**Background**
A toy company with its own brand wants a small talking robot for children from three years up. It stands on a table or the floor, obeys spoken commands, repeats what it hears and drives about to music. The character is set: a large head with lit eyes, short arms, a chest button and a loop of hose at the back. The company has a tool room, moulding, decorating and assembly halls, and suppliers for castings, turned and pressed parts, springs, motors, electronics, textiles and packaging.

**Goals**
- 200,000 a year, at a factory cost below 6 dollars without cells and carton.
- Hear commands, record, speak and play music.
- Drive forward and back at 0.1 m/s or more with fresh cells, and turn left or right on the spot.
- React to a touch on the crown and on either ear. The chest button starts and stops it.
- Play actively for one hour on a set of cells.

**Constraints**
- At most 110 mm wide, 105 mm deep and 145 mm high, and 350 g with cells.
- Three AAA cells (IEC R03), 4.5 V, at most 3 W. The cells are reached with a tool only, and a reversed cell does no harm.
- It stands on a 10° slope facing any way, with or without cells.
- A child may hold its drive fast for as long as he likes without damage.
- It bears 50 N backward at the top of the face, 50 N down and 90 N outward on a hand, 50 N on the chest button, and 70 N backward on the hose.
- Dry rooms. EN 71-1, with its drop test, and EN 62115 apply.

**Design reasoning**

## What the brief asks of a 300 g robot

I plan for 296 g with cells, a weight of 2.9 N. Climbing a 10° slope takes 2.9 × sin 10° = 0.5 N, so driving is easy. The hard points are a large head on a short base, a child who holds the wheels, and pulls of up to 90 N on small mouldings.

## Wheels, cells and width

| Choice | Taken | Weighed against it | Why that loses |
|---|---|---|---|
| Drive | Two driven wheels and a follower | One motor with a castor that swings in reverse | It turns one way only |
| Gears | Case reaches into the wheel | Case wholly beside the wheel | Cover at 41.0 mm from the middle, plus wheel and dome of 16.1, makes the robot 114 wide; the limit is 110 |
| Cells | Flat, behind the axle | Upright in the chest | Only 31.6 mm is free over the motors, and cells with springs and end walls need 51.6; the head rises 20 mm, to 150, and the limit is 145 |
| Follower | Steel roller | Plastic roller | The empty robot then tips forward at about 8° |
| Head sensing | Touch foils | Push switches | A press of 3 N on the crown tips the robot |

The wheels are 54 mm across and 76 mm apart. The follower runs 57.8 mm behind them. Cells, main board and follower sit in a tail, so I estimate the centre of mass at 13 mm behind the axle and 46 mm up. It tips forward at atan(13/46) = 16°, and empty at 13°.

The roller, 18 × 12 mm, weighs about 23 g. Ballast at half that distance would have to weigh twice as much. The roller also reaches 1 mm further back than the hose, so a wall meets it first.

## A drive that may be held fast

Each wheel has a brushed 130-size motor. The motors lie across the body, back to back, with their shafts 0.4 mm apart. Three spur stages of module 0.5 (8:36, 9:36, 9:36) give 72:1. Running light, 4,500 rpm becomes 62.5 rpm, or 0.18 m/s at the tyre.

| Per wheel | Torque |
|---|---|
| Needed up a 10° slope: 0.5 N × 27 mm / 2 | 7 mN m |
| Continuous: (0.14 − 0.035) A × 7.6 mN m/A × 72 × 0.7 | 40 mN m |
| At the current limit of 0.125 A | 34 mN m |

A winding of 1.5 ohm would draw 3 A when held, or 13.5 W. I take one of 20 ohm and limit the current in the bridge to 0.125 A. The motor bears 0.14 A for good, and a limit of 0.165 A would exceed that by 18%. A held motor then makes 0.125² × 20 = 0.31 W of heat. The last gear pair carries 34 mN m / 9 mm = 3.8 N, so that stage is the widest, at 3.1 mm.

The axle is 2.5 mm steel and runs in greased plain bores of case and cover. The tyre's middle lies between these bores, so the wheel does not overhang. The cost aim rules out encoders, ball bearings and slip clutches; moves are timed.

## Shells that hold everything in their seams

Head and body each split into a front and a rear shell. Ear pads, crown pad, arms, gear cases and the neck have flanges that the shells trap, which saves screws. The screws of shells and base enter from behind or below, where they hardly show.

The hollow neck carries the wires. A push of 50 N at the top of the face loads it with 50 N × 67 mm = 3.4 N m. Each arm has a blade in the body's seam, and a toe behind the chest wall that takes the outward pull.

The chest button is a loose cap. A long-travel switch pushes it out, and two stops beside the stem meet the board after 1 mm, so the switch never takes the full press. Props on the cell bay back the board.

## Cells that go in one way

The cells lie in a carrier that lifts out. One side of it is low and passes under a step in the bay. Shoulders beside each plus contact let a cell's pip through and hold a flat minus end 0.55 mm off. A MOSFET and a resettable fuse of 0.75 A follow. The door hooks in at the top and has one captive M2.5 screw.

## Materials and processes

At 200,000 a year, moulds and press tools pay for themselves. The mouldings need draft, even walls and few slides.

| Pieces | Material | Process |
|---|---|---|
| Shells, base, arms, pads, button, accents, trim, light mask, hose, door, carrier, wheels and their covers, gear cases and covers | ABS | Injection moulding |
| Face window | PC | Injection moulding |
| Pinions and gears | Acetal | Injection moulding |
| Tyres | TPE | Injection moulding |
| Follower, its pin, axles | Steel C10C | Cold heading; follower drilled |
| Link plates, minus strap | Steel DC01, nickel plated | Stamping |
| Plus clip | Brass C260, nickel plated | Stamping |
| Bay contacts | Phosphor bronze, nickel plated | Stamping |
| Cell springs | Spring steel, nickel plated | Coiling |
| Touch electrodes | Copper foil | Stamping |
| Three boards | FR4 | Etching and soldering |

ABS is tough, and its parts can be glued to each other. Acetal runs well on steel pins.

Bought parts are the motors with their capacitors, speaker, microphone, lamps, switches, plugs, gear pins, screws, door insert, retaining washer and cells.

## Boards and leads

The main board slides in under the cell bay with its sockets facing down. Eight wires pass the neck to the head board, which carries the eye lamps and the touch chip. No wire crosses a moving joint. No two of the main board's seven plugs are alike, since equal ones could be swapped. In the coarser series the left motor's plug has two poles, the right motor's three and the cells' four; in the finer one the speaker's has two, the button's three, the microphone's four and the head's eight. A plug in too wide a socket leaves a wider plug over. The cells' plug is the widest of its series, since in a motor's socket it would bypass the fuse.

The 27 mm speaker is glued to a slanted duct in the base. Six of the twelve sound slots open into that duct.

## Assembly and service

1. Build the drives, the head, and the rear shell with its board.
2. Lay the body front on its face. Fit accents, trim, button and its board, arms, drives and head, then close it with the rear shell.
3. Plug the leads into the main board through the opening below. The speaker's leads have a loop, so they reach while the base is held aside.
4. Screw the base on; its ribs lock the motors. Glue in the hose, and fit carrier and door.

Owners open only the battery door. Four screws free the base for repairs.

## Check against the brief

- **Size:** met; 99 × 95.1 × 130.2 mm over wheel covers, face rim, follower and crown pad, within 110 × 105 × 145.
- **Mass:** met; 296 g of the 350 allowed.
- **Speed:** met by calculation; 0.18 m/s light, and about 0.16 up a 10° slope, where 0.1 is asked.
- **Turning both ways:** met by opposed wheels. The follower skids sideways meanwhile; it bears 0.65 N, so even at a friction of 1 that takes 0.65 N × 57.8 / 76 × 27 mm = 13 mN m per wheel, of 34.
- **Speech, recording and music:** microphone, speaker and amplifier are chosen; the controller and its memory for recordings aren't specified yet, and recognition is to be tested.
- **Touch and button:** provided; touch sensitivity is to be tested.
- **10° slope:** tipping is met on the estimated centre of mass; 16° with cells, 13° without. There is no brake, so whether the gears' drag also keeps it from rolling is to be tested.
- **Power:** 4.5 V × 0.57 A = 2.6 W with both wheels held. That leaves 0.4 W of the 3 W allowed but rests on an estimated current, so it is to be tested.
- **One hour of play:** to be tested, at about 0.5 A; the cells must give 0.5 Ah before they fall to 3 V, or lamps and sound must draw less.
- **Cells:** tool access and protection against reversal are met.
- **Drive held fast:** met by calculation; 0.31 W per motor at 0.125 A, and the motor bears 0.14 A for good. That leaves 34 mN m per wheel; the temperature with both wheels held is to be tested.
- **Face, 50 N:** 3.4 N m at the neck; to be tested.
- **Arm:** about 20 MPa of bending in the toe at 90 N outward, and more in the cored bar ahead of it; that and 50 N down are to be tested.
- **Button, 50 N:** pressed at one end, 82 N on one 2 mm stop, or 26 MPa; presses near the upper edge and the board behind are to be tested.
- **Hose, 70 N:** 35 N on 105 mm² of glue per leg, or 0.33 MPa; to be tested.
- **EN 71-1 with drops, EN 62115:** to be tested.
- **Dry rooms:** suited; axles and contacts are nickel plated and the roller is blackened, but nothing is sealed.
- **Cost:** not costed; a full costing against the 6 dollars is due before release. Brushed motors, timed moves, plain bores and trapped flanges serve it.

Some weak spots stay open. Nothing supports the robot ahead of its axle, so a press of over 3 N on the crown lifts the tail; a skid under the front of the base has to be worked out before release.  A sudden reversal makes it nod; the firmware waits 0.2 s first, which I estimate keeps the nod to 4°. One need is missed and must be met before release: it has no sensor for table edges, so it can drop on a child beside the table. It must detect the edge and stop, whether it drives forward, backward or turns; that adds to the cost and is to be tested. The number, places and wiring of the sensors have to be worked out, and so does the stopping distance: the base reaches only 23 mm ahead of the axle, which the robot covers in 0.13 s at 0.18 m/s. The model doesn't have any edge sensing yet.

design.py (build123d, millimetres) builds the pieces and their assembly, and ends with product, the parts list, where each made piece names the folder of its shop programs. Its other words: bodies: what moves as one, the first standing still; joins: how the copies of a body hold; joints: a tree, each at 0 in the pose drawn; holds_by: the pair that keeps a setting, or hand, or load; stops: copies that meet at the end of a range; couples: gears, screws, belts and cables; followers: pushed along until they touch; rolls: how it runs on the floor; cables: drawn only; order: each copy with the way it comes from, and how far; show: about six seconds of the product at work; along: threaded on before the wire is fixed; yearly: how many are made in a year; spec: the ratings, loads, sizes and flows of such a product; turn: leaves its place by turning; drives: what moves each axis. Part 1 of 3:

FILE: design.py
"""AT robot: a voice-controlled talking toy on two driven wheels and a follower."""

import math
from functools import cache
from itertools import accumulate

from build123d import *


# ---- General
WALL = 2.0
DRAFT = 0.6  # ribs, bosses and bores
GAP = 0.2  # between mouldings that lie in each other
SIDES = (1, -1)
FRONT, REAR = -1, 1
X, Y, Z = Vector(1, 0, 0), Vector(0, 1, 0), Vector(0, 0, 1)
BOTTOM, TOP = (Align.CENTER, Align.CENTER, Align.MIN), (Align.CENTER, Align.CENTER, Align.MAX)
# thread-forming screws 2.3 and their bosses
SCREW_D, PILOT_D, CLEAR_D, BOSS_D, WELL_D, WELL_WALL, WELL_FLOOR = 2.3, 1.9, 2.6, 4.7, 4.9, 1.15, 1.4
BOARD_T, BOARD_CORNER = 1.2, 2

# ---- Head
HEAD_Z = 92
# half of the outline at the rim, from chin to crown: x, z
HEAD_OUTLINE = [(0, 63), (14, 63.2), (25, 63.8), (33, 65.5), (39, 70.2), (42.6, 77.5), (44.5, 85.5), (45, 93),
                (44.4, 103), (42.5, 113.5), (39.6, 121), (33.8, 126.4), (25, 128.7), (14, 129.7), (0, 130)]
# y, half width, bottom, top, and how far the upper corners are drawn in
HEAD_ROWS = [(-46, 43.7, 64.1, 128.6, 0), (-38, 44, 63.85, 129.1, 0), (-30, 44.3, 63.6, 129.5, 0), (-21, 44.6, 63.3, 129.85, 0),
             (-13, 44.85, 63.1, 130, 0.1), (-5, 45.1, 62.9, 129.7, 0.6), (2.5, 45.25, 62.8, 129.1, 1.1), (10, 45, 63, 128.1, 1.3),
             (17, 44.5, 63.4, 126.6, 1.4), (24, 43.6, 64.1, 124.7, 1.4), (30, 42.2, 65.3, 122.4, 1.3), (35.5, 39.7, 67.4, 119.4, 1.2),
             (40, 35.8, 70.6, 115.4, 1), (43.3, 30, 75, 110.3, 0.8), (45.4, 22.5, 79.8, 105, 0.6), (46.5, 14, 85, 99.8, 0.4)]
FACE_ROW, CORNER_ZS = HEAD_ROWS[2], (120, 127)
HEAD_BACK = HEAD_ROWS[-1][0]
FACE_Y, BEVEL, RIM = -28.3, 1.9, 2.6
SEAM_Y, CROWN_Y, STEP_LOW, STEP_HIGH, STEP_R = 2.5, -13, 113, 116, 2.5  # the seam steps forward above the ears
LIP, LIP_PLAY = 1.1, 0.16
PANE_Y, PANE_R, PANE_Z, BORDER = -27.6, 600, 96.5, 1.5
PANE_EDGE = RIM + GAP + BORDER
PANE_T, PANE_LAND, MASK_Y, MASK_T = 1.8, 2, -23.7, 1.1
LEDGE_Y = MASK_Y + MASK_T
FRAME_Y = LEDGE_Y + WALL
FRAME_X, FRAME_ZS, FRAME_R, FRAME_TAB = 35.5, (70.5, 122.5), 14, 8  # opening behind the mask
HEAD_SCREW_X = 20
STAKES, STAKE_D, STAKE_HEAD, STAKE_SPARE = [(s * HEAD_SCREW_X, z) for s in SIDES for z in (71, 122)], 2.5, (4, 0.8), 2.6
EYE_X, EYE_Z, TUBE_D = 24.7, 100.5, 5.2
HEAD_BOARD, HEAD_BOARD_Y, HEAD_BOARD_SCREW = (60, 24), -16.2, 16
HEAD_SCREWS, HEAD_SCREW_Y = [(s * HEAD_SCREW_X, z) for s in SIDES for z in (80, 115.5)], -11
EAR_Z, EAR_D, EAR_ROOT, EAR_TOP, EAR_CURVES = 91.7, 28.6, 38.4, 46.7, (60, 34)
EAR_LINE = (0.4, 0.25)  # the head's seam runs on across each pad: wide, deep
EAR_ARC_R, EAR_ARC_ANGLES, EAR_ARC = 18.3, (-42, 10), (1.2, 0.4)  # the groove behind each ear: wide, deep
PAD_WALL, PAD_FLANGE, PAD_FLANGE_T, EAR_SEAT = 1.5, 1.8, 1.2, 44.3
EAR_RIBS, CROWN_RIBS, RIB_T, RIB_TIP = 6.5, 6.5, 1.5, 1.4
EAR_KEY = 1.5  # how far the key stands out of an ear pad's flange
CROWN, CROWN_ROOT, CROWN_TOP, CROWN_R, CROWN_SEAT = (34, 7), 125.4, 130.2, 300, 128.4
FOIL_T, EAR_FOIL_D, CROWN_FOIL = 0.1, 13, (28, 3.5)
NICK_FLOOR, NICK_YS = [(37.8, 69.3), (39.1, 70.9)], (-8.2, -4.7)  # the nick under each ear: x, z
BACK_SLOT, BACK_SLOT_Z = (22, 3.5), 96
NECK_X, NECK_Y, NECK_WALL, NECK_FLANGE, NECK_ZS = 10, 8, 2.2, 2.5, (58.3, 60.3)

# ---- Body
AXLE_Z, DRUM_R, BODY_END = 27, 26, 33
ROOM_X = 28.1  # inner face of the drum's ends
# radius of the middle section about the axle, every 15 degrees from the back over the top
CHEST_RADII = [26.3, 27.5, 31, 38, 44.5, 46.8, 48.5, 44.3, 36.6, 30.4, 27.6, 26.3,
               25.6, 25.4, 25.4, 25.1, 23.8, 22.6, 22.4, 22.9, 24.6, 25.5, 25.8, 26]
# x, share of the chest above the axle, share of the waist below it
BODY_ROWS = [(0, 1, 1), (6, 1, 1), (12, 0.99, 0.98), (17.5, 0.96, 0.87), (22, 0.87, 0.62), (25.2, 0.72, 0.38), (27.1, 0.53, 0.23),
             (28.1, 0.34, 0.16), (28.8, 0.18, 0.12), (29.8, 0.07, 0.07), (31.2, 0.02, 0.03), (BODY_END, 0, 0)]
DECK_Z, DECK_RISE, DECK_X = 62.5, 2, 40  # the top of the body follows the chin
# The tail holds cells, main board and follower well behind the axle
TAIL_END, TAIL_TOP, TAIL_FULLNESS = 57.5, 73, 6  # the deck cuts its top off
RUMP_Y, RUMP_Z, RUMP_R = 40, 45, 18  # rounding of the tail's upper edge
# y, half width, bottom
TAIL_ROWS = [(4, 26.8, 6.2), (11, 26.7, 6.3), (18, 26.55, 6.45), (24.5, 26.4, 6.6), (30.5, 26.1, 6.75), (36, 25.6, 6.9), (41, 24.85, 7.15),
             (45.5, 23.95, 7.5), (49, 23.2, 8), (52, 22.5, 8.7), (54.3, 21.95, 9.5), (56.1, 21.5, 10.4), (TAIL_END, 21.1, 11.5)]
ARCH_X, ARCH_Z, ARCH_FLAT, ARCH_DROP, ARCH_R = 29.3, 16.6, 15, 2.2, 7  # edge of the base
SCOOP, SCOOP_Z, SCOOP_DEPTH = (29.6, 6.6), 15.8, 0.9
DENT_X, DENT_ANGLE, DENT_D, DENT_DEPTH = 26.7, 7, 1.8, 0.35
SLOTS, SLOT_PITCH, SLOT_W, SLOT_YS = 12, 3.5, 1.6, (-19.6, -12.5)
OPEN_SLOTS, OPEN_SLOT_END, SLOT_DEPTH = 6, -6, 0.9  # the middle slots open into the speaker's duct, the others are blind
BUTTON, BUTTON_Z, BUTTON_Y, BUTTON_LEAN, BUTTON_CURVES, BUTTON_FULLNESS = (31.2, 20.2), 48.3, -23, 16.5, (135, 66), 4
BUTTON_EDGE = 0.6
# pressed at one end, the button rocks on the far end of its flange, and its stem still goes 0.7
BUTTON_TRAVEL, BUTTON_FLANGE_X, BUTTON_STOP_X, BUTTON_STOP_D, FLANGE_T = 1, 13.5, 4.3, 2, 1.2
DOT_PITCH, DOT_Z, DOT_Y, DOT_D = 4.4, 42.3, -24.3, 1.6
ACCENT_X, ACCENT_ZS = 17.7, (42.4, 53)
TRIM, TRIM_Z, TRIM_PROUD = (9.4, 2.5), 34.9, 0.7
MIC_D, MIC_H, MIC_Y, MIC_Z, MIC_PORT, MIC_PORT_Z, MIC_SLIT = 7.5, 3.5, -21, 32.1, (4.4, 1.1), 33.25, 0.35
TRIM_PLATE = (11.8, 9.2, 0.9)  # wide, high, and how far its back lies before the microphone
MIC_CUP_D = 9.1  # plate and cup stay below the button's flange, also when the button lies on its window's sill
BUTTON_BOARD, BUTTON_BOARD_Y, BUTTON_BOARD_SCREW, PROP_X = (49.6, 9.6), -13, 21.8, 8.8
# long-travel tact switch 6 x 6 x 5: its rubber dome holds the button out, and closes 1 mm down
TACT_SIDE, TACT_BODY, TACT_H, TACT_D, TACT_PRELOAD = 6, 3.5, 5, 3.5, 0.4
ARM_Z, SHOULDER, HAND, BALL_R, ARM_R, ARM_FLAT = 57.6, (29.3, 2), (31.8, -20.3), 5, 4.3, 28.9
ARM_ROOT, ARM_ROOT_T, ARM_SEAT, ARM_FLANGE, ARM_TOE = {FRONT: 9, REAR: 4.5}, 3.6, 24.9, (1.6, 5, 6), (4, 2.2)
ARM_CORE = [(31.3, -0.5, 1.9), (32, -22.5, 3.2)]  # x, y, width
ARM_LEDGE = [(29.4, 56.3), (31.4, 56.3), (31.5, 53.7), (34, 53.2)]  # its underside clears the drum
TOP_SCREW_X, TOP_SCREW_Z, TOP_SCREW_Y, SPIGOT = 16.5, 58, 1.5, 1.5
BAY_SCREW_X, BAY_SCREW_Y, BAY_SCREW_Z = 14.4, -9.1, 34.6
BASE_SCREW_X, BASE_SCREW_YS, LUG_W, LUG_ZS = 17.6, {FRONT: -7.5, REAR: 44}, 4.8, (16.8, 21.5)
SPEAKER_D, SPEAKER_H, SPEAKER_RIM, SPEAKER_ANGLE, SPEAKER_REACH = 27, 5, 2.2, 48, 15.3
DUCT_BORE, DUCT_X, DUCT_YS = 24.4, 14.7, (-20.5, 2.4)  # the duct from the speaker's rim to the slots
HOSE_Y, HOSE_Z, HOSE_BEND, HOSE_D, HOSE_RIB, HOSE_RIBS, HOSE_LEG, HOSE_WALL = 48.5, 69, 13, 7.4, 0.6, 13, 4.5, 1.8
COLLAR_D = 10.6  # the hose's socket in the head
# the follower is a steel roller that keeps the tail down, and it meets a wall before the hose does
FOLLOWER_Y, FOLLOWER_D, FOLLOWER_W, FOLLOWER_ROOM, FOLLOWER_PIN_L, CHEEK_T, HOOD_T = 57.8, 18, 12, 0.8, 18, 2.6, 1.4
FOLLOWER_BORE, FOLLOWER_EDGE, FOLLOWER_CONE = 2.2, 1, 0.6

# ---- Supply: three AAA cells (IEC R03) in a carrier
CELL_D, CELL_L, CELL_PITCH = 10.3, 44.3, 11
BAY_X, BAY_ZS, BAY_END, BAY_WALL, BAY_DRAFT = 18.7, (31.5, 45.5), 0.4, 1.5, 0.52
DOOR_X, DOOR_ZS, DOOR_T, DOOR_SWING, TONGUE_X, TAB_X, TAB_H = 19.7, (29.8, 47.2), 1.6, 12, 4.5, 5, 1.6
DOOR_Y = TAIL_END - DOOR_T
PANEL_Y = DOOR_Y - DOOR_T  # inner face of the wall behind the door, on which the switch lies
RIDGE_X, RIDGE_ZS, RIDGE_WALL = 2.3, (31.3, 42), 1.3  # the hollow in the door for the carrier's pull tab
DOOR_SCREW_Z, DOOR_SCREW_D, DOOR_SCREW_L, DOOR_HOLE, WAIST = 25.3, 2.5, 6, 2.7, (1.9, 3)  # captive screw M2.5
WASHER, INSERT, INSERT_BOSS = (4.5, 0.5), (3.5, 4), 7.2  # its retaining washer, and the heat-set insert M2.5 x 4
INSERT_Y = DOOR_Y - WASHER[1] - GAP / 2
CARRIER, CARRIER_Y, CARRIER_Z, CARRIER_WALL, CARRIER_SIDE, CARRIER_DRAFT = (36, 51.6, 12), 28.4, 32, 1.3, 1.5, 0.52
# shoulders beside each plus contact pass only the pip of an R03 cell (3.8 across, 0.8 high): gap, wide, proud, top
SHOULDER_GAP, SHOULDER_W, SHOULDER_PROUD, SHOULDER_TOP = 4.2, 1.8, 0.55, 8.6
KEY_X, BAY_STEP = -15.5, (-16.3, 41.5)  # the carrier's low side, and the step in the bay's corner over it: x, z
PULL_TAB, PULL_BEAD = (1.6, 5.3, 7), (2.4, 1.4)  # thick, long, high; the bead at its end
PLATE_T, PLATE_R, PLATE_CORNER, PLATE_TAB, SLIT = 0.3, 0.3, 0.2, 4, 1
BARB, BARB_L, BITE = 0.35, 0.6, 0.4  # the tabs' barbs, and how much wider they are than their slots
LINK_PAD, LINK_ZS, TONGUE_Z, CLIP_W, CLIP_LEG, STRAP_ZS, STRAP_LEG = 6.6, (9, 11.5), 3, 7, 7.5, (5.2, 11.7), 11.8
SPRING_D, SPRING_WIRE, SPRING_COILS, SPRING_FREE, SPRING_Z = 4.5, 0.4, 4, 7, 7.7
CONTACT_X, CONTACT_Z, CONTACT_W, CONTACT_T, CONTACT_R = 8.5, 33.2, 5, 0.2, 0.4
CONTACT_LEGS, CONTACT_TURNS, CONTACT_PRELOAD = [3.5, 0.6, 7.9, 1], [90, -13.3, 40], 5.5
SWITCH_X, SWITCH_Z, SWITCH, SWITCH_PITCH, SWITCH_PIN, KNOB, KNOB_H, SWITCH_TRAVEL = 13, 25.2, (12.7, 6.7, 6.4), 4.7, (1.3, 0.8, 4), 3.9, 5, 2.2  # SS12D10
# the main board slides in under the bay, its sockets facing the base's opening; its rear edge holds the switch in
MAIN_BOARD, MAIN_BOARD_Y, MAIN_BOARD_Z, MAIN_SCREW_Y, LEDGE_X, LEDGE_TIPS, LEDGE_T = (42, 27), 34.3, 22.6, 43.5, 20, (23, 38), 1.2
BACKSTOP_W = 4  # the rib behind that edge, across from the switch

# ---- Drive: levels are distances from the robot's middle
MODULE, SHIFT, BACKLASH, TIP_ROOM, ROOT_ROUND = 0.5, 0.3, 0.12, 0.35, 0.15
MOTOR_TEETH, PINION_TEETH, GEAR_TEETH = 8, 9, 36
RATIO = GEAR_TEETH**3 / (MOTOR_TEETH * PINION_TEETH**2)  # 72
MOTOR_ANGLE, MOTOR_OFF, MOTOR_FACE = 45, 11.5, 28.8  # the motor lies behind and below the axle
MOTOR_D, MOTOR_FLATS, MOTOR_L, MOTOR_BOSS, REAR_BOSS, SHAFT_D, SHAFT_L, SHAFT_OUT = 20, 15, 25, (6.15, 1.7), (10, 2.3), 2, 38, 9.4  # 130 size
MOTOR_KT, MOTOR_IDLE, MOTOR_RPM, MOTOR_AMPS = 0.0076, 0.035, 4500, 0.14  # N m per A; A and rpm running light; A that it bears for good
SENSE_OHMS, SENSE_VOLTS, EFFICIENCY = 1.2, 0.15, 0.7  # the bridge's current limit, and what the three stages pass
CASE_R, CASE_WALL, CASE_FLOOR, CASE_TOP, CASE_FLANGE_R, CASE_FLANGE = 22.45, 1.2, 1.4, 38.9, 23.7, (30.6, 31.7)
CASE_SCREW_R, CASE_SCREW_ANGLE, CASE_BOSS_TOP, SLEEVE_L, KEY_W, COVER_T = 17.3, 172, 37.3, 10, 3, 2.1
# the last stage is the widest: with a wheel held fast, its teeth carry 4 N
PINION_AT, PINION_W, GEAR_ATS, GEAR_W, GEAR_LS, OUTPUT_AT, OUTPUT_W = 30.7, 3.4, (31, 33.2), 1.6, (3.9, 5.4), 35.5, 3.1
PIN_D, PIN_L, PIN_POINT, PIN_ATS, END_PLAY, RUN, PRESS = 2, 10, 0.2, (29.7, 29.9), 0.15, 0.15, 0.04
# the axle turns at 62 rpm in greased plain bores of case and cover
AXLE_D, AXLE_AT, AXLE_L, AXLE_POINT, AXLE_COLLAR_D, AXLE_COLLAR = 2.5, 26, 21, 0.3, 3.8, (38.15, 38.75)
KNURLS = [(OUTPUT_AT, AXLE_COLLAR[0] - 0.3), (42, 46.5)]

# ---- Wheels
WHEEL_AT, WHEEL_W, WHEEL_R, TYRE_AT = 33.4, 8.3, 27, 34.4
RIM_RS, WHEEL_FLANGE_R, WEB_AT, WEB_T, HUB_D = (23, 24.5), 26, 41.4, 1.5, 6.5  # the web is dished round the gear cover
TREAD_RIBS, TREAD_GROOVE, TREAD_DEPTH = 60, 1.1, 0.6
TYRE_STRETCH = 0.35  # the tyre is drawn as moulded, this much inside the rim that stretches it
DOME = [(0, 7.8), (10, 7.1), (18, 5.2), (23.3, 3), (25.6, 1.6), (26.3, 0)]  # radius, height
LENS_OFF, LENS_L, LENS_OUT, LENS_IN, LENS_DEPTH = 18.7, 27.6, 3.2, 2, 0.9
LENS_SLIT = (26, 2.4, -0.3)  # length, and the bulges of its two edges
PEG_R, PEG_D, PEGS = 13, 3, 3

# ---- Upright sockets with their plugs (JST ZH and SH): width, depth, height, pitch
POWER_PLUG, SIGNAL_PLUG, NECK_PLUG, TOUCH_PLUG = (6, 3.7, 6.5, 1.5), (4, 2.9, 6, 1), (10, 2.9, 6, 1), (5, 2.9, 6, 1)
WIDE_POWER_PLUG, WIDE_SIGNAL_PLUG = (7.5, 3.7, 6.5, 1.5), (6, 2.9, 6, 1)  # three and four poles: no two plugs of the main board are alike
SUPPLY_PLUG = (9, 3.7, 6.5, 1.5)  # four poles, two of them empty, so that the cells' lead fits no motor's socket
NECK_WIRES = {"VBAT": "red", "GND": "black", "RED": "orange", "GREEN": "green", "BLUE": "blue", "CROWN": "white", "LEFT_EAR": "yellow", "RIGHT_EAR": "grey"}
# plug, place and turn on the board, and the nets of pins 1, 2 and so on: copper and leads both follow these tables
MAIN_SOCKETS = {"left motor": (POWER_PLUG, (5.3, -7.8), 0, ["LEFT_A", "LEFT_B"]),
                "right motor": (WIDE_POWER_PLUG, (-4.55, -7.8), 0, ["RIGHT_B", "RIGHT_A", None]),
                "supply": (SUPPLY_PLUG, (13, 1), 180, ["VIN", None, "GND", None]),
                "speaker": (SIGNAL_PLUG, (-12, 1), 180, ["SPEAKER_A", "SPEAKER_B"]),
                "microphone": (WIDE_SIGNAL_PLUG, (-16, -7.8), 0, [None, "MIC", "GND", None]),
                "button": (TOUCH_PLUG, (16.5, -7.8), 0, ["BUTTON", "GND", None]),
                "head": (NECK_PLUG, (0, 1), 180, list(NECK_WIRES))}
HEAD_SOCKETS = {"body": (NECK_PLUG, (0, -8), 0, list(NECK_WIRES)),
                "electrodes": (TOUCH_PLUG, (0, 8), 0, ["LEFT_PAD", "CROWN_PAD", "RIGHT_PAD"])}
SOCKETS = {**MAIN_SOCKETS, **HEAD_SOCKETS}
LED_PITCH, LED_LEADS, LED_HOLE = 1.27, 4, 0.7
WIRE_D = 0.8  # 28 AWG, with the thickest insulation that a JST SH contact takes
# the leads' way: down before the bay, over the motors, down behind them, and back under the main board
DROP_Y, OVER_Z, BEHIND_Y, UNDER_Z = -2.6, 29.6, 19.7, 13


# ---------------------------------------------------------------- Basic forms

def slope(degrees):
    return math.tan(math.radians(degrees))


def polar(radius, degrees):
    return Vector(radius * math.cos(math.radians(degrees)), radius * math.sin(math.radians(degrees)))


def span(middle, size):
    return middle - size / 2, middle + size / 2


def slab(xs, ys, zs):
    return Solid.make_box(*(abs(b - a) for a, b in (xs, ys, zs)), Plane((min(xs), min(ys), min(zs))))


def post(at, way, d, length, draft=DRAFT):
    """A round post or hole that is d across at its start, and widens by the draft along way."""
    plane = Plane(at, z_dir=way)
    if not draft:
        return Solid.make_cylinder(d / 2, length, plane)
    return Solid.make_cone(d / 2, d / 2 + length * slope(draft), length, plane)


def pilot(mouth, way, depth):
    """The cored hole for a thread-forming screw."""
    return post(mouth, way, PILOT_D, depth, -DRAFT)


def oblong(us, vs, radius=0):
    (u0, u1), (v0, v1) = sorted(us), sorted(vs)
    face = Face(Wire.make_polygon([(u0, v0), (u1, v0), (u1, v1), (u0, v1)]))
    return face.fillet_2d(radius, face.vertices()) if radius else face


def oval(wide, high, plane):
    return Wire([Edge.make_ellipse(wide / 2, high / 2, plane)])


def along_z(face, start, end, draft=DRAFT):
    """The face, standing at start, drawn to end; it narrows by the draft."""
    way = Z * abs(end - start)
    solid = Solid.extrude_taper(face, way, draft) if draft else Solid.extrude(face, way)
    return (solid if end > start else solid.mirror(Plane.XY)).translate(Z * start)


def along_y(face, start, end, draft=DRAFT):
    """The same along y, for a face in x and z."""
    return along_z(face, -start, -end, draft).rotate(Axis.X, 90)


def along_x(face, start, end, draft=DRAFT):
    """The same along x, for a face in y and z."""
    return along_z(face, start, end, draft).rotate(Axis((0, 0, 0), (1, 1, 1)), 120)


def crowned(radii, depth=0, half=20):
    """A barrel whose crown lies depth under the origin, and curves by the two radii along x and y."""
    long, short = radii[0] - depth, radii[1] - depth
    end = short - long + math.sqrt(long**2 - half**2)
    arc = Edge.make_three_point_arc((-half, 0, -end), (0, 0, -short), (half, 0, -end))
    sides = Wire.make_polygon([(half, 0, -end), (half, 0, 0), (-half, 0, 0), (-half, 0, -end)], close=False)
    return Solid.revolve(Face(Wire([arc, *sides.edges()])), 360, Axis.X).translate(-Z * radii[1])


def spline(points, knots=None):
    return Wire([Edge.make_spline(points, periodic=True, parameters=knots or list(range(len(points) + 1)))])


def tangents(ring):
    return [(ring[(j + 1) % len(ring)] - p).normalized() + (p - ring[j - 1]).normalized() for j, p in enumerate(ring)]


def skin(rings, axis, inset, knots=None, closed=False):
    """A smooth solid through rings of points that follow each other along axis, lying inset under them."""
    wires, last = [], len(rings) - 1
    for i, ring in enumerate(rings):
        ways = [b - a for a, b in zip(rings[max(i - 1, 0)], rings[min(i + 1, last)])]
        points = [p + way.cross(about).normalized() * inset for p, way, about in zip(ring, ways, tangents(ring))]
        if i in (0, last):
            level = ring[0].dot(axis) - (inset if closed and i == last else 0)
            points = [p + axis * (level - p.dot(axis)) for p in points]
        wires.append(spline(points, knots))
    return Solid.make_loft(wires)


def squircle(wide, high, fullness, count=32):
    """Points round a full oval, clockwise from its top."""
    turns = [2 * math.pi * k / count for k in range(count)]
    reach = [(abs(math.sin(t)) ** fullness + abs(math.cos(t)) ** fullness) ** (-1 / fullness) for t in turns]
    return [(wide / 2 * r * math.sin(t), high / 2 * r * math.cos(t)) for r, t in zip(reach, turns)]


def within(bound, features):
    """Ribs and bosses, cut off where they leave the bound."""
    return [solid for feature in features for solid in (feature & bound).solids()]


# ---------------------------------------------------------------- Head

HEAD_RING = HEAD_OUTLINE[::-1] + [(-x, z) for x, z in HEAD_OUTLINE[1:-1]]
HEAD_KNOTS = [0, *accumulate(math.dist(a, b) for a, b in zip(HEAD_RING, HEAD_RING[1:] + HEAD_RING[:1]))]


def head_ring(y, half, bottom, top, tuck):
    wide, low, high = max(x for x, _ in HEAD_OUTLINE), HEAD_OUTLINE[0][1], HEAD_OUTLINE[-1][1]
    rise = lambda z: (top - HEAD_Z) / (high - HEAD_Z) if z > HEAD_Z else (bottom - HEAD_Z) / (low - HEAD_Z)
    reach = lambda z: half - tuck if CORNER_ZS[0] < z < CORNER_ZS[1] else half
    return [Vector(x * reach(z) / wide, y, HEAD_Z + (z - HEAD_Z) * rise(z)) for x, z in HEAD_RING]


@cache
def head_skin(inset):
    return skin([head_ring(*row) for row in HEAD_ROWS], Y, inset, HEAD_KNOTS, closed=True)


def face_prism(*levels):
    """The outline of the face, ruled through levels (y, inset)."""
    ring = head_ring(*FACE_ROW)
    inward = [Y.cross(way).normalized() for way in tangents(ring)]
    return Solid.make_loft([spline([p + Y * (y - p.Y) + n * inset for p, n in zip(ring, inward)], HEAD_KNOTS)
                            for y, inset in levels], ruled=True)


def behind_seam(overlap=0):
    """All that lies behind the head's stepped seam."""
    corners = [(SEAM_Y, 0), (120, 0), (120, 200), (CROWN_Y, 200), (CROWN_Y, STEP_HIGH), (SEAM_Y, STEP_LOW)]
    face = Face(Wire.make_polygon([(y - overlap, z - overlap) for y, z in corners]))
    face = face.fillet_2d(STEP_R, [v for v in face.vertices() if HEAD_Z < v.Y < STEP_HIGH + 1])
    return along_x(face, -100, 100, 0)


def head_ribs(way):
    """The ribs whose notches hold the flanges of ear and crown pads."""
    root = FRAME_Y - 1 if way == FRONT else HEAD_BACK - 8
    ears = [along_y(oblong((s * (EAR_ROOT - 2.3), s * 50), span(EAR_Z + k * EAR_RIBS, RIB_TIP)), SEAM_Y + way * EAR_D * 0.4, root, -DRAFT)
            for s in SIDES for k in SIDES]
    crown = [along_y(oblong(span(s * CROWN_RIBS, RIB_TIP), (CROWN_ROOT - 2.2, 135)), CROWN_Y + way * CROWN[1] / 4, min(root, 25), -DRAFT)
             for s in SIDES]
    return ears + crown


def neck(way):
    """Half of the neck and of its flange, which the body closes round."""
    collar = along_y(oblong((-NECK_X, NECK_X), (NECK_ZS[0] + 0.5, HEAD_OUTLINE[0][1] + 0.6)), SEAM_Y, SEAM_Y + way * NECK_Y)
    flange = along_y(oblong(span(0, 2 * (NECK_X + NECK_FLANGE)), NECK_ZS), SEAM_Y, SEAM_Y + way * (NECK_Y + NECK_FLANGE))
    return [collar, flange]


def head_notches(way):
    """Openings that lie in the seam: ears, crown, and the cable way in the neck."""
    play, cuts = GAP / 2, []
    for s in SIDES:
        root = (s * (EAR_ROOT - play), SEAM_Y, EAR_Z)
        cuts += [post(root, X * s, EAR_D + GAP, 12, 0), post(root, X * s, EAR_D + 2 * PAD_FLANGE + GAP, PAD_FLANGE_T + GAP, 0)]
    for more, top in ((GAP, 135), (GAP + 2 * PAD_FLANGE, CROWN_ROOT + PAD_FLANGE_T + play)):
        cuts.append(along_z(oblong(span(0, CROWN[0] + more), span(CROWN_Y, CROWN[1] + more), 2), CROWN_ROOT - play, top, 0))
    cuts.append(along_y(oblong(span(0, 2 * (NECK_X - NECK_WALL)), (NECK_ZS[0] - 1, 68)), SEAM_Y - way * 2, SEAM_Y + way * (NECK_Y - NECK_WALL)))
    return cuts


def nick(side):
    corners = [*NICK_FLOOR, *((70, z) for _, z in NICK_FLOOR[::-1])]
    return Solid.extrude(Face(Wire.make_polygon([(side * x, NICK_YS[0], z) for x, z in corners])), Y * (NICK_YS[1] - NICK_YS[0]))


def ear_arc(side):
    """The curved groove behind an ear, from its floor outward."""
    start, end = EAR_ARC_ANGLES
    with BuildSketch() as sketch:
        SlotArc(Edge.make_circle(EAR_ARC_R, start_angle=start, end_angle=end), EAR_ARC[0])
    return along_x(sketch.sketch.face().translate((SEAM_Y, EAR_Z, 0)), side * EAR_ROOT, side * 70, 0) - head_skin(EAR_ARC[1])


def screw_wells(places, seat, more=0):
    """The wells through which screws reach their seats from behind."""
    return [post((x, seat - more / 2, z), Y, WELL_D + more, TAIL_END + 5 - seat) for x, z in places]


def hose_socket(z, more=0):
    return post((0, HOSE_Y - HOSE_LEG - more / 2, z), Y, HOSE_D + 0.1 + more, HOSE_LEG + 2)


def make_head_front():
    with BuildPart() as shell:
        add(head_skin(0))
        add(face_prism((FACE_Y, BEVEL), (FACE_Y + 2 * BEVEL, -BEVEL), (SEAM_Y + 5, -BEVEL)), mode=Mode.INTERSECT)
        add(behind_seam(), mode=Mode.SUBTRACT)
        add(head_skin(WALL) & slab((-60, 60), (FRAME_Y, 60), (50, 140)), mode=Mode.SUBTRACT)
        add(head_skin((WALL - LIP_PLAY) / 2) & behind_seam(LIP + GAP), mode=Mode.SUBTRACT)
        # recess for window and mask, and the opening behind it
        add(face_prism((FACE_Y - 1, RIM - 0.1), (LEDGE_Y, RIM + 0.05)), mode=Mode.SUBTRACT)
        with BuildSketch(Plane.XZ.offset(-LEDGE_Y)):
            add(oblong((-FRAME_X, FRAME_X), FRAME_ZS, FRAME_R))
            for x, z in HEAD_SCREWS:  # tabs that carry the bosses
                reach = (z + FRAME_TAB / 2, 60) if z < HEAD_Z else (z - FRAME_TAB / 2, 135)
                add(oblong(span(x, FRAME_TAB), reach, 3), mode=Mode.SUBTRACT)
            with Locations(*STAKES):
                Circle((STAKE_D + GAP) / 2)
        extrude(amount=-WALL, mode=Mode.SUBTRACT)
        add(within(head_skin(WALL * 0.7), head_ribs(FRONT)))
        add(neck(FRONT))
        add([post((x, HEAD_SCREW_Y, z), -Y, BOSS_D, HEAD_SCREW_Y - FRAME_Y + 0.5) for x, z in HEAD_SCREWS])
        add([pilot((x, HEAD_SCREW_Y, z), -Y, HEAD_SCREW_Y - FRAME_Y - 0.5) for x, z in HEAD_SCREWS], mode=Mode.SUBTRACT)
        add(head_notches(FRONT) + [nick(s) for s in SIDES], mode=Mode.SUBTRACT)
    return shell.part


def make_head_rear():
    with BuildPart() as shell:
        add(head_skin(0) & behind_seam())
        add(head_skin((WALL + LIP_PLAY) / 2) & behind_seam(LIP))
        add(head_skin(WALL), mode=Mode.SUBTRACT)
        tubes = [post((x, HEAD_SCREW_Y, z), Y, WELL_D + 2 * WELL_WALL, 60) for x, z in HEAD_SCREWS]
        add(within(head_skin(WALL * 0.7), head_ribs(REAR) + tubes))
        add(neck(REAR))
        add(post((0, HOSE_Y, HOSE_Z + HOSE_BEND), -Y, COLLAR_D, HOSE_LEG + WALL))
        add(hose_socket(HOSE_Z + HOSE_BEND), mode=Mode.SUBTRACT)
        add(screw_wells(HEAD_SCREWS, HEAD_SCREW_Y + WELL_FLOOR), mode=Mode.SUBTRACT)
        with BuildSketch(Plane.XZ.offset(-HEAD_SCREW_Y)):
            with Locations(*HEAD_SCREWS):
                Circle(CLEAR_D / 2)
        extrude(amount=-2 * WELL_FLOOR, mode=Mode.SUBTRACT)
        with BuildSketch(Plane.XZ.offset(-HEAD_BACK - 1)):
            with Locations((0, BACK_SLOT_Z)):
                SlotOverall(*BACK_SLOT)
        extrude(amount=1.5, mode=Mode.SUBTRACT)
        add(head_notches(REAR) + [ear_arc(s) for s in SIDES], mode=Mode.SUBTRACT)
    return shell.part


def make_face_window():
    centre = Pos(0, PANE_Y + PANE_R, PANE_Z)
    with BuildPart() as window:
        add(face_prism((FACE_Y, PANE_EDGE + 0.1), (MASK_Y, PANE_EDGE)))
        add(centre * Solid.make_sphere(PANE_R), mode=Mode.INTERSECT)
        # hollowed behind, up to the flat land by which it is glued
        add(face_prism((FACE_Y, PANE_EDGE + PANE_LAND + 0.1), (LEDGE_Y, PANE_EDGE + PANE_LAND)) & centre * Solid.make_sphere(PANE_R - PANE_T), mode=Mode.SUBTRACT)
    return window.part


def make_light_mask(staked=True):
    """A black tray whose rim frames the window, with a tube for each eye."""
    throat, (head_d, head_h) = HEAD_BOARD_Y - 1.2, STAKE_HEAD
    with BuildPart() as mask:
        add(face_prism((FACE_Y + 0.2, RIM + GAP + 0.1), (LEDGE_Y, RIM + GAP)))
        add(face_prism((FACE_Y, PANE_EDGE - 0.2), (MASK_Y, PANE_EDGE - 0.1)), mode=Mode.SUBTRACT)
        for s in SIDES:
            add(post((s * EYE_X, throat, EYE_Z), -Y, TUBE_D + 2 * MASK_T, throat - LEDGE_Y))
            add(post((s * EYE_X, MASK_Y, EYE_Z), Y, TUBE_D, throat - MASK_Y), mode=Mode.SUBTRACT)
            top = (s * HEAD_BOARD_SCREW, HEAD_BOARD_Y, EYE_Z)
            add(post(top, -Y, BOSS_D, HEAD_BOARD_Y - LEDGE_Y))
            add(pilot(top, -Y, HEAD_BOARD_Y - LEDGE_Y - 0.2), mode=Mode.SUBTRACT)
        for x, z in STAKES:  # pegs, heat staked behind the frame; they swell to fill their holes
            if staked:
                add([post((x, LEDGE_Y, z), Y, STAKE_D + GAP, WALL, 0), post((x, FRAME_Y, z), Y, head_d, head_h, 0)])
            else:
                add(post((x, LEDGE_Y, z), Y, STAKE_D, WALL + STAKE_SPARE, -DRAFT))
    return mask.part


def make_ear_pad():
    top = Z * (EAR_TOP - EAR_ROOT)
    with BuildPart() as pad:
        add(post((0, 0, 0), Z, EAR_D, top.Z + 1, -DRAFT))
        add(crowned(EAR_CURVES).translate(top), mode=Mode.INTERSECT)
        Cylinder(EAR_D / 2 + PAD_FLANGE, PAD_FLANGE_T, align=BOTTOM)
        with BuildSketch():  # the key lies between two ribs of the front shell, so that the pad can't turn and twist its lead
            add(oblong((-EAR_D / 2 - PAD_FLANGE - EAR_KEY, 0), span(0, 2 * (EAR_RIBS - GAP) - RIB_TIP), 0.5))
        extrude(amount=PAD_FLANGE_T)
        room = post((0, 0, 0), Z, EAR_D - 2 * PAD_WALL, EAR_SEAT - EAR_ROOT, -DRAFT)
        add(room & crowned(EAR_CURVES, PAD_WALL).translate(top), mode=Mode.SUBTRACT)
        line = slab(span(0, EAR_LINE[0]), span(0, EAR_D + 1), (2 * PAD_FLANGE_T, top.Z + 1))
        add(line - crowned(EAR_CURVES, EAR_LINE[1]).translate(top), mode=Mode.SUBTRACT)
    return pad.part


def make_crown_pad():
    high = CROWN_TOP - CROWN_ROOT
    with BuildPart() as pad:
        with BuildSketch():
            RectangleRounded(*CROWN, 2)
        extrude(amount=high + 1, taper=DRAFT)
        with Locations((0, 0, high - CROWN_R)):
            Cylinder(CROWN_R, 2 * CROWN[1], rotation=(90, 0, 0), mode=Mode.INTERSECT)
        with BuildSketch():
            RectangleRounded(*(size + 2 * PAD_FLANGE for size in CROWN), 2)
        extrude(amount=PAD_FLANGE_T)
        with BuildSketch():
            RectangleRounded(*(size - 2 * PAD_WALL + 0.2 for size in CROWN), 0.8)
        extrude(amount=CROWN_SEAT - CROWN_ROOT, taper=DRAFT, mode=Mode.SUBTRACT)
    return pad.part


def make_ear_electrode():
    with BuildPart() as foil:
        Cylinder(EAR_FOIL_D / 2, FOIL_T, align=BOTTOM)
    return foil.part


def make_crown_electrode():
    with BuildPart() as foil:
        with BuildSketch():
            RectangleRounded(*CROWN_FOIL, 1)
        extrude(amount=FOIL_T)
    return foil.part


# ---------------------------------------------------------------- Body

TOP_SCREWS = [(s * TOP_SCREW_X, TOP_SCREW_Z) for s in SIDES]
BAY_SCREWS = [(s * BAY_SCREW_X, BAY_SCREW_Z) for s in SIDES]
BAY_FRONT = BAY_END - BAY_WALL
BOARD_STOP = MAIN_BOARD_Y + MAIN_BOARD[1] / 2 + GAP  # the end of the insert's boss, up to which the main board slides
SPEAKER_BACK = Y.rotate(Axis.X, SPEAKER_ANGLE)
SPEAKER_PLANE = Plane(Z * AXLE_Z - SPEAKER_BACK * SPEAKER_REACH, x_dir=X, z_dir=SPEAKER_BACK)


@cache
def chest_skin(inset):
    rings = []
    for x, chest, waist in [(-x, *rest) for x, *rest in BODY_ROWS[:0:-1]] + BODY_ROWS:
        radii = [DRUM_R + (r - DRUM_R) * (chest if r > DRUM_R else waist) for r in CHEST_RADII]
        points = [polar(r, 360 * k / len(radii)) for k, r in enumerate(radii)]
        rings.append([Vector(x, p.X, AXLE_Z + p.Y) for p in points])
    return skin(rings, X, inset)


@cache
def tail_skin(inset):
    rings = [[Vector(x, y, (bottom + TAIL_TOP) / 2 + z) for x, z in squircle(2 * half, TAIL_TOP - bottom, TAIL_FULLNESS)]
             for y, half, bottom in TAIL_ROWS]
    rump = slab((-40, 40), (RUMP_Y + 1, 60), (RUMP_Z + 1, 80)) - post((-40, RUMP_Y, RUMP_Z), X, 2 * (RUMP_R - inset), 80, 0)
    return skin(rings, Y, inset, closed=True) - rump


@cache
def body_skin(inset, way):
    """Chest and tail under the deck, which falls by the draft toward the front or the rear."""
    top = DECK_Z - inset
    arc = Edge.make_three_point_arc((DECK_X, 0, top + DECK_RISE), (0, 0, top), (-DECK_X, 0, top + DECK_RISE))
    sides = Wire.make_polygon([arc @ 1, (-DECK_X, 0, -10), (DECK_X, 0, -10), arc @ 0], close=False)
    run = Vector(0, way, -slope(DRAFT)) * 60
    under_deck = Solid.extrude(Face(Wire([arc, *sides.edges()])).translate(-run), 2 * run)
    return (chest_skin(inset) if way == FRONT else chest_skin(inset) + tail_skin(inset)) & under_deck


def body_side(way):
    """All that lies on one side of the body's seam; its sides give the drum's ends their draft."""
    return along_y(oblong(span(0, 2 * BODY_END - 0.1), (-10, 80)), 0, way * 60)


@cache
def body_room(way):
    return body_skin(WALL, way) & along_y(oblong(span(0, 2 * ROOM_X), (-10, 80)), -way, way * 60)


def drive_seats(way):
    """At each end of the drum: the bore for a gear case, and the groove for its flange, with a key at the front."""
    seats = []
    key = slab((-40, 40), (-30, -CASE_R - 0.1), span(AXLE_Z, KEY_W))
    for s in SIDES:
        seats.append(post((s * (ROOM_X - 1.1), 0, AXLE_Z), X * s, 2 * CASE_R + GAP, 8, 0))
        deep, (inner, outer) = CASE_FLANGE_R + GAP, CASE_FLANGE
        wedge = along_y(oblong((s * (inner - GAP / 3), s * (outer + GAP / 3)), (-10, 80)), way * (deep + 0.1), -way, -DRAFT)
        seats.append((post((0, 0, AXLE_Z), X * s, 2 * deep, BODY_END, 0) & wedge) - key)
    return seats


def arch(way, inset=0):
    """The room that the base takes, on one side of the seam."""
    half = [(ARCH_X - inset, -10), (ARCH_X - inset, ARCH_Z - ARCH_DROP - inset), (ARCH_FLAT, ARCH_Z - inset)]
    face = Face(Wire.make_polygon(half + [(-x, z) for x, z in half[::-1]]))
    face = face.fillet_2d(ARCH_R - inset, [v for v in face.vertices() if abs(v.X) > ARCH_FLAT + 1 and v.Y > 0])
    face = face.fillet_2d(8 * ARCH_R, [v for v in face.vertices() if abs(abs(v.X) - ARCH_FLAT) < 0.01])
    return along_y(face, 0, way * 70)


def arm_root(side, way, reach, more=0):
    """The blade by which an arm sits in the body, or its notch, on one side of the seam."""
    return along_y(oblong((side * (ARM_SEAT - 1), side * reach), span(ARM_Z, ARM_ROOT_T + more)), 0, way * (ARM_ROOT[way] + more / 2))


def body_notches(way):
    """Openings that lie in the seam: base, neck and arm roots."""
    cuts = [arch(way), along_y(oblong(span(0, 2 * NECK_X + GAP), (NECK_ZS[1] - 1, 70)), 0, SEAM_Y + way * (NECK_Y + GAP / 2))]
    return cuts + [arm_root(s, way, BODY_END, GAP) for s in SIDES]


def body_fittings(way):
    """In both halves: the seats of the arms' flanges, and the lugs for the base."""
    root, fittings = (-26 if way == FRONT else TAIL_END), []
    for s in SIDES:
        fittings.append(along_y(oblong((s * ARM_SEAT, s * 36), (ARM_Z - 4, 70)), 0, way * 30, -DRAFT))
        tip = BASE_SCREW_YS[way] - way * LUG_W / 2
        fittings.append(along_y(oblong(span(s * BASE_SCREW_X, LUG_W), (LUG_ZS[0] + 0.03, LUG_ZS[1])), tip, root, -DRAFT))
    return fittings


def base_pilots(way):
    return [pilot((s * BASE_SCREW_X, BASE_SCREW_YS[way], LUG_ZS[0] - 0.1), Z, 5.4) for s in SIDES]


def button_prism(more=0):
    """The chest button's outline, grown by more, through the chest; it narrows to the front."""
    rings = [[(x, y, BUTTON_Z + z) for x, z in squircle(*(size + 2 * (more + lean) for size in BUTTON), BUTTON_FULLNESS)]
             for y, lean in ((-30, -0.1), (-10, 0.1))]
    return Solid.make_loft([spline(ring) for ring in rings], ruled=True)


def accent_prism(more=0):
    return along_y(oblong(span(0, 2 * (ACCENT_X + more)), (ACCENT_ZS[0] - more, ACCENT_ZS[1] + more), 2.5 + more), -12, -30, 0)


def trim_prism(more=0):
    with BuildPart() as prism:
        with BuildSketch(Plane.XZ.offset(22.5)):
            with Locations((0, TRIM_Z)):
                SlotOverall(*(size + 2 * more for size in TRIM))
        extrude(amount=8, taper=DRAFT)
    return prism.part


def make_body_front():
    with BuildPart() as shell:
        add(body_skin(0, FRONT) & body_side(FRONT))
        add(body_room(FRONT), mode=Mode.SUBTRACT)
        add(drive_seats(FRONT), mode=Mode.SUBTRACT)
        # bosses for the rear shell and the button board
        tips = [(x, TOP_SCREW_Y, z) for x, z in TOP_SCREWS] + [(x, BAY_SCREW_Y, z) for x, z in BAY_SCREWS]
        tips += [(s * BUTTON_BOARD_SCREW, BUTTON_BOARD_Y, BUTTON_Z) for s in SIDES]
        webs = [along_y(oblong(span(x, RIB_T), (z, 70)), -20, 0) for x, z in TOP_SCREWS]
        add(within(body_skin(WALL * 0.65, FRONT), [post(tip, -Y, BOSS_D, 30) for tip in tips] + webs + body_fittings(FRONT)))
        add([pilot(tip, -Y, depth) for tip, depth in zip(tips, (14, 14, 12, 12, 5.6, 5.6))], mode=Mode.SUBTRACT)
        add(base_pilots(FRONT), mode=Mode.SUBTRACT)
        add(body_notches(FRONT), mode=Mode.SUBTRACT)
        # windows for button, accents and microphone trim
        for window in (button_prism(0.2), accent_prism(0.05), trim_prism(0.05)):
            add(window & slab((-19, 19), (-30, -14), (30, 60)), mode=Mode.SUBTRACT)
        slit = oblong(span(0, MIC_PORT[0]), (TRIM_Z, TRIM_Z - TRIM[1] / 2 - MIC_SLIT), 0.3)
        add(along_y(slit, -22.5, -30, -DRAFT), mode=Mode.SUBTRACT)
        # the scoop over the base, and the dent beside each wheel
        scoop = Solid.make_loft([oval(SCOOP[0] + more, SCOOP[1] + more, Plane((0, y, SCOOP_Z), x_dir=X, z_dir=Y)) for y, more in ((-28, 0.2), (-18, -0.2))])
        add(scoop - chest_skin(SCOOP_DEPTH), mode=Mode.SUBTRACT)
        for s in SIDES:
            dent = post((s * DENT_X, DENT_DEPTH - DRUM_R + 0.15 - DENT_D / 2, AXLE_Z - 8), Z, DENT_D, 16, 0)
            add(dent.rotate(Axis((0, 0, AXLE_Z), X), DENT_ANGLE), mode=Mode.SUBTRACT)
    return shell.part


def bay(more=0):
    """The cell bay, grown by more. The step in one corner lets the carrier in one way round only."""
    room = along_y(oblong(span(0, 2 * (BAY_X + more)), (BAY_ZS[0] - more, BAY_ZS[1] + more), 0.8 + more), TAIL_END, BAY_END - more, BAY_DRAFT)
    return room - along_y(oblong((BAY_STEP[0] - more, -30), (BAY_STEP[1] + more, 60)), TAIL_END, BAY_FRONT - 1, -BAY_DRAFT)


def door_outline(more=0):
    with BuildSketch() as sketch:
        add(oblong(span(0, 2 * (DOOR_X + more)), (DOOR_ZS[0] - more, DOOR_ZS[1] + more)))
        add(oblong(span(0, 2 * (TONGUE_X + more)), (DOOR_SCREW_Z - 3.5 - more, DOOR_ZS[1])))
        fillet(sketch.vertices(), 1.5)
    return sketch.sketch.face()


def door_recess():
    """The door's recess, and the notch that its tab passes."""
    return [along_y(door_outline(GAP), TAIL_END + 1, DOOR_Y, 0),
            slab(span(0, 2 * (TAB_X + GAP)), (DOOR_Y - 2.1, TAIL_END), (BAY_ZS[1] - 1, DOOR_ZS[1] + GAP))]


def screw_channels(seat, more=0):
    """The channels in the deck along which the top screws reach their seats."""
    def section(x, y, z):
        r = (WELL_D + more) / 2 + (y - seat) * slope(DRAFT)
        floor = Edge.make_three_point_arc((x - r, y, z), (x, y, z - r), (x + r, y, z))
        return Wire([floor, *Wire.make_polygon([floor @ 1, (x + r, y, 70), (x - r, y, 70), floor @ 0], close=False).edges()])

    return [Solid.make_loft([section(x, y, z) for y in (seat, TAIL_END + 5)], ruled=True) for x, z in TOP_SCREWS]


def hose_trough(more=0):
    """The room for the hose's ribs where it leaves the rump."""
    return post((0, HOSE_Y - more / 2, HOSE_Z - HOSE_BEND), Y, HOSE_D + 2 * HOSE_RIB + 0.6 + more, 10)


def board_guides():
    """Two ledges on each side wall, between which the main board slides in, and the rail for its screw under the bay."""
    over = lambda y: MAIN_BOARD_Z + BOARD_T + (MAIN_SCREW_Y - y) * slope(DRAFT)
    upper, lower = over(LEDGE_TIPS[0]), MAIN_BOARD_Z - GAP - (BOARD_STOP - LEDGE_TIPS[1]) * slope(DRAFT)
    ledges = [along_y(oblong((s * LEDGE_X, s * 30), zs), tip, TAIL_END, -DRAFT)
              for s in SIDES for tip, zs in zip(LEDGE_TIPS, ((upper, upper + LEDGE_T), (lower - LEDGE_T, lower)))]
    tip = MAIN_SCREW_Y - LUG_W / 2
    return [*ledges, along_y(oblong(span(0, LUG_W - 0.4), (over(tip), BAY_ZS[0] - 0.5)), tip, PANEL_Y + 0.5, -DRAFT)]

def board_backstop():
    """It ends level with the switch's back, so that a push on the knob can't turn the main board about its screw."""
    return along_y(oblong(span(-SWITCH_X, BACKSTOP_W), span(MAIN_BOARD_Z + BOARD_T / 2, RIB_T)), PANEL_Y - SWITCH[2], TAIL_END, -DRAFT)


def board_pilot():
    return pilot((0, MAIN_SCREW_Y, MAIN_BOARD_Z + BOARD_T - 0.1), Z, 6)


def insert_hole(more=0):
    """The hole for the door's insert, and before it the room for the screw's retaining washer."""
    mouth = (0, INSERT_Y, DOOR_SCREW_Z)
    return [post(mouth, -Y, INSERT[0] + more, INSERT[1] + 1 + more / 2, 0), post(mouth, Y, WASHER[0] + 0.4 + more, 2 * DOOR_T)]


def make_body_rear():
    with BuildPart() as shell:
        add(body_skin(0, REAR) & body_side(REAR))
        add(body_room(REAR), mode=Mode.SUBTRACT)
        add(drive_seats(REAR), mode=Mode.SUBTRACT)
        fittings = body_fittings(REAR) + [bay(BAY_WALL)]
        fittings += screw_channels(TOP_SCREW_Y - SPIGOT, 2 * WELL_WALL)
        fittings += [*board_guides(), board_backstop()]
        # on the bay's end: tubes that reach the front shell's bosses, and props behind the button board
        fittings += [post((x, BAY_SCREW_Y, z), Y, BOSS_D, BAY_END - BAY_SCREW_Y) for x, z in BAY_SCREWS]
        props = BUTTON_BOARD_Y + BOARD_T + GAP / 2
        fittings += [along_y(oblong(span(s * PROP_X, RIB_T), span(BAY_ZS[1] - 0.6, 2.4)), props, BAY_END, -DRAFT) for s in SIDES]
        # wall behind the door's recess, boss for its insert, frame for the switch, floor of the hose's socket
        fittings.append(along_y(door_outline(1.8), TAIL_END, PANEL_Y, 0))
        fittings.append(post((0, BOARD_STOP, DOOR_SCREW_Z), Y, INSERT_BOSS, DOOR_Y - BOARD_STOP))
        fittings.append(along_y(oblong(span(SWITCH_X, SWITCH[0] + 2.7), (LUG_ZS[1] - 1, BAY_ZS[0] - 0.7)), TAIL_END, PANEL_Y - 4))
        fittings.append(post((0, HOSE_Y - HOSE_LEG - WELL_FLOOR, HOSE_Z - HOSE_BEND), Y, COLLAR_D + 1, 16))
        add(within(body_skin(WALL * 0.65, REAR), fittings))
        add(bay(), mode=Mode.SUBTRACT)
        add(door_recess(), mode=Mode.SUBTRACT)
        add(slab(span(0, 2 * (TAB_X + GAP)), (PANEL_Y - 0.5, DOOR_Y), (DOOR_ZS[1], DOOR_ZS[1] + TAB_H + 0.3)), mode=Mode.SUBTRACT)
        add([hose_socket(HOSE_Z - HOSE_BEND), hose_trough()], mode=Mode.SUBTRACT)
        add(post((0, HOSE_Y, HOSE_Z - HOSE_BEND), -Y, HOSE_D - 1.4, 20), mode=Mode.SUBTRACT)
        add(screw_channels(TOP_SCREW_Y + WELL_FLOOR), mode=Mode.SUBTRACT)
        for x, z in TOP_SCREWS:
            add(post((x, TOP_SCREW_Y, z), -Y, BOSS_D + GAP, 2), mode=Mode.SUBTRACT)
            add(post((x, TOP_SCREW_Y - 1, z), Y, CLEAR_D, 4, 0), mode=Mode.SUBTRACT)
        # end wall of the bay: screw holes, and slots for the contacts
        add([post((x, BAY_SCREW_Y, z), Y, CLEAR_D, BAY_END - BAY_SCREW_Y + 1, 0) for x, z in BAY_SCREWS], mode=Mode.SUBTRACT)
        with BuildSketch(Plane.XZ.offset(-BAY_FRONT)):
            with Locations(*[(s * CONTACT_X, CONTACT_Z) for s in SIDES]):
                Rectangle(CONTACT_W - BITE, CONTACT_T)
        extrude(amount=-BAY_WALL, mode=Mode.SUBTRACT)
        for s in SIDES:  # each slot's mouth takes the contact's shoulders and its bend
            xs, zs = span(s * CONTACT_X, CONTACT_W + GAP), (CONTACT_TAIL.Z, CONTACT_TAIL.Z + CONTACT_T + CONTACT_R)
            add(slab(xs, (CONTACT_TAIL.Y + CONTACT_TAB[0].X, BAY_END), zs), mode=Mode.SUBTRACT)
        add(insert_hole(), mode=Mode.SUBTRACT)
        # the switch's pocket with its lead-in, and the knob's slot
        pocket = oblong(span(SWITCH_X, SWITCH[0] + GAP), span(SWITCH_Z, SWITCH[1] + GAP))
        add([along_y(pocket, PANEL_Y, PANEL_Y - 4, -DRAFT), along_y(pocket, PANEL_Y - 3.4, PANEL_Y - 4, -30)], mode=Mode.SUBTRACT)
        with BuildSketch(Plane.XZ.offset(-TAIL_END)):
            with Locations((SWITCH_X, SWITCH_Z)):
                RectangleRounded(KNOB + SWITCH_TRAVEL + 0.8, KNOB + 0.6, 0.3)
        extrude(amount=4, taper=DRAFT, mode=Mode.SUBTRACT)
        # the notch for the follower's hood
        add(along_y(oblong(span(0, FORK_GAP + 2 * HOOD_T + 0.8), (10, FOLLOWER_D + FOLLOWER_ROOM + HOOD_T + 0.3)), PANEL_Y - 1, TAIL_END + 1), mode=Mode.SUBTRACT)
        add([*base_pilots(REAR), board_pilot()], mode=Mode.SUBTRACT)
        add(body_notches(REAR), mode=Mode.SUBTRACT)
    return shell.part


BASE_SCREWS = [(s * BASE_SCREW_X, y) for y in BASE_SCREW_YS.values() for s in SIDES]
FOLLOWER_AT = Vector(0, FOLLOWER_Y, FOLLOWER_D / 2)
FORK_GAP = FOLLOWER_W + 0.6


def base_wells(more=0):
    return [post((x, y, LUG_ZS[0] - WELL_FLOOR + more / 2), -Z, WELL_D + more, 20) for x, y in BASE_SCREWS]


def sound_slots(count, end):
    with BuildPart() as slots:
        with BuildSketch():
            with Locations((0, (SLOT_YS[0] + end) / 2)), GridLocations(SLOT_PITCH, 0, count, 1):
                SlotOverall(end - SLOT_YS[0], SLOT_W, rotation=90)
        extrude(amount=ARCH_Z - 1, taper=DRAFT)
    return slots.part


def oval_tube(wide, ys, draft):
    """An upright oval that has these sizes at the speaker's upper rim, and widens downward by the draft."""
    top = AXLE_Z - 2
    grown = lambda z: 2 * (top - z) * slope(draft)
    return Solid.make_loft([oval(wide + grown(z), ys[1] - ys[0] + grown(z), Plane((0, sum(ys) / 2, z))) for z in (2, AXLE_Z)], ruled=True)


def duct_bore():
    return oval_tube(DUCT_BORE, span(SPEAKER_PLANE.origin.Y, DUCT_BORE * SPEAKER_BACK.Z), -DRAFT)


def speaker_duct():
    """The speaker is glued all round on its slanted mouth, and lies in a lip round the lower half."""
    rooms = [slab((-30, 30), (-30, 30), (SPEAKER_RIM, 30)), slab((-30, 30), (-30, 0.5), (0, 30)), Solid.make_cylinder(SPEAKER_D / 2 + 0.05, 30)]
    return oval_tube(2 * DUCT_X, DUCT_YS, DRAFT) - duct_bore() - [SPEAKER_PLANE.location * room for room in rooms]


def follower_room(more=0):
    """The wheel arch of the follower, grown by more."""
    radius = FOLLOWER_D / 2 + FOLLOWER_ROOM + more
    side = along_x(oblong((FOLLOWER_Y - radius, 90), (-20, FOLLOWER_AT.Z + radius), radius), -FOLLOWER_W, FOLLOWER_W, 0)
    return side & along_z(oblong(span(0, FORK_GAP + 0.3 + 2 * more), (30, 80)), 0, 25)


def keepers():
    """Ribs of the base that hold both motors in their sleeves."""
    motor_y = MOTOR_OFF * math.cos(math.radians(MOTOR_ANGLE))
    return [along_z(oblong(span(0, 2 * (MOTOR_FACE - MOTOR_L) + GAP), span(motor_y + s * 2.8, 2.2)), 5, 13.6, 3) for s in SIDES]


def make_base():
    with BuildPart() as base:
        add(body_skin(0, REAR) & along_z(oblong((-40, 40), (-40, TAIL_END)), ARCH_Z + 1, 0, 1))
        # the fork of the follower
        cheek = Face(Wire.make_polygon([(TAIL_END - 10, 8.4), (FOLLOWER_Y + 3.2, 5), (FOLLOWER_Y + 4, ARCH_Z + 1), (TAIL_END - 10, ARCH_Z + 1)]))
        cheek = cheek.fillet_2d(3, cheek.vertices().sort_by(Axis.Y)[:1])
        add(along_x(cheek, -FOLLOWER_W, FOLLOWER_W, 0) & along_z(oblong(span(0, FORK_GAP + 2 * CHEEK_T + 0.2), (30, 80)), ARCH_Z + 2, 0))
        add(body_skin(WALL, REAR), mode=Mode.SUBTRACT)
        add(arch(FRONT, GAP) + arch(REAR, GAP), mode=Mode.INTERSECT)
        add(follower_room(HOOD_T) & slab((-FOLLOWER_W, FOLLOWER_W), (30, TAIL_END - 0.3), (FOLLOWER_AT.Z + 0.2, 30)))
        # screw wells, the speaker's duct and the motors' ribs
        tubes = [post((x, y, LUG_ZS[0]), -Z, WELL_D + 2 * WELL_WALL, 16) for x, y in BASE_SCREWS]
        add(within(body_skin(WALL * 0.65, REAR), [*tubes, speaker_duct(), *keepers()]))
        add([follower_room(), post(FOLLOWER_AT - X * FOLLOWER_W, X, PIN_D - PRESS, 2 * FOLLOWER_W, 0), *base_wells()], mode=Mode.SUBTRACT)
        add([post((x, y, LUG_ZS[0]), -Z, CLEAR_D, 3, 0) for x, y in BASE_SCREWS], mode=Mode.SUBTRACT)
        add(sound_slots(SLOTS, SLOT_YS[1]) - chest_skin(SLOT_DEPTH), mode=Mode.SUBTRACT)
        add(sound_slots(OPEN_SLOTS, OPEN_SLOT_END) & duct_bore(), mode=Mode.SUBTRACT)
    return base.part
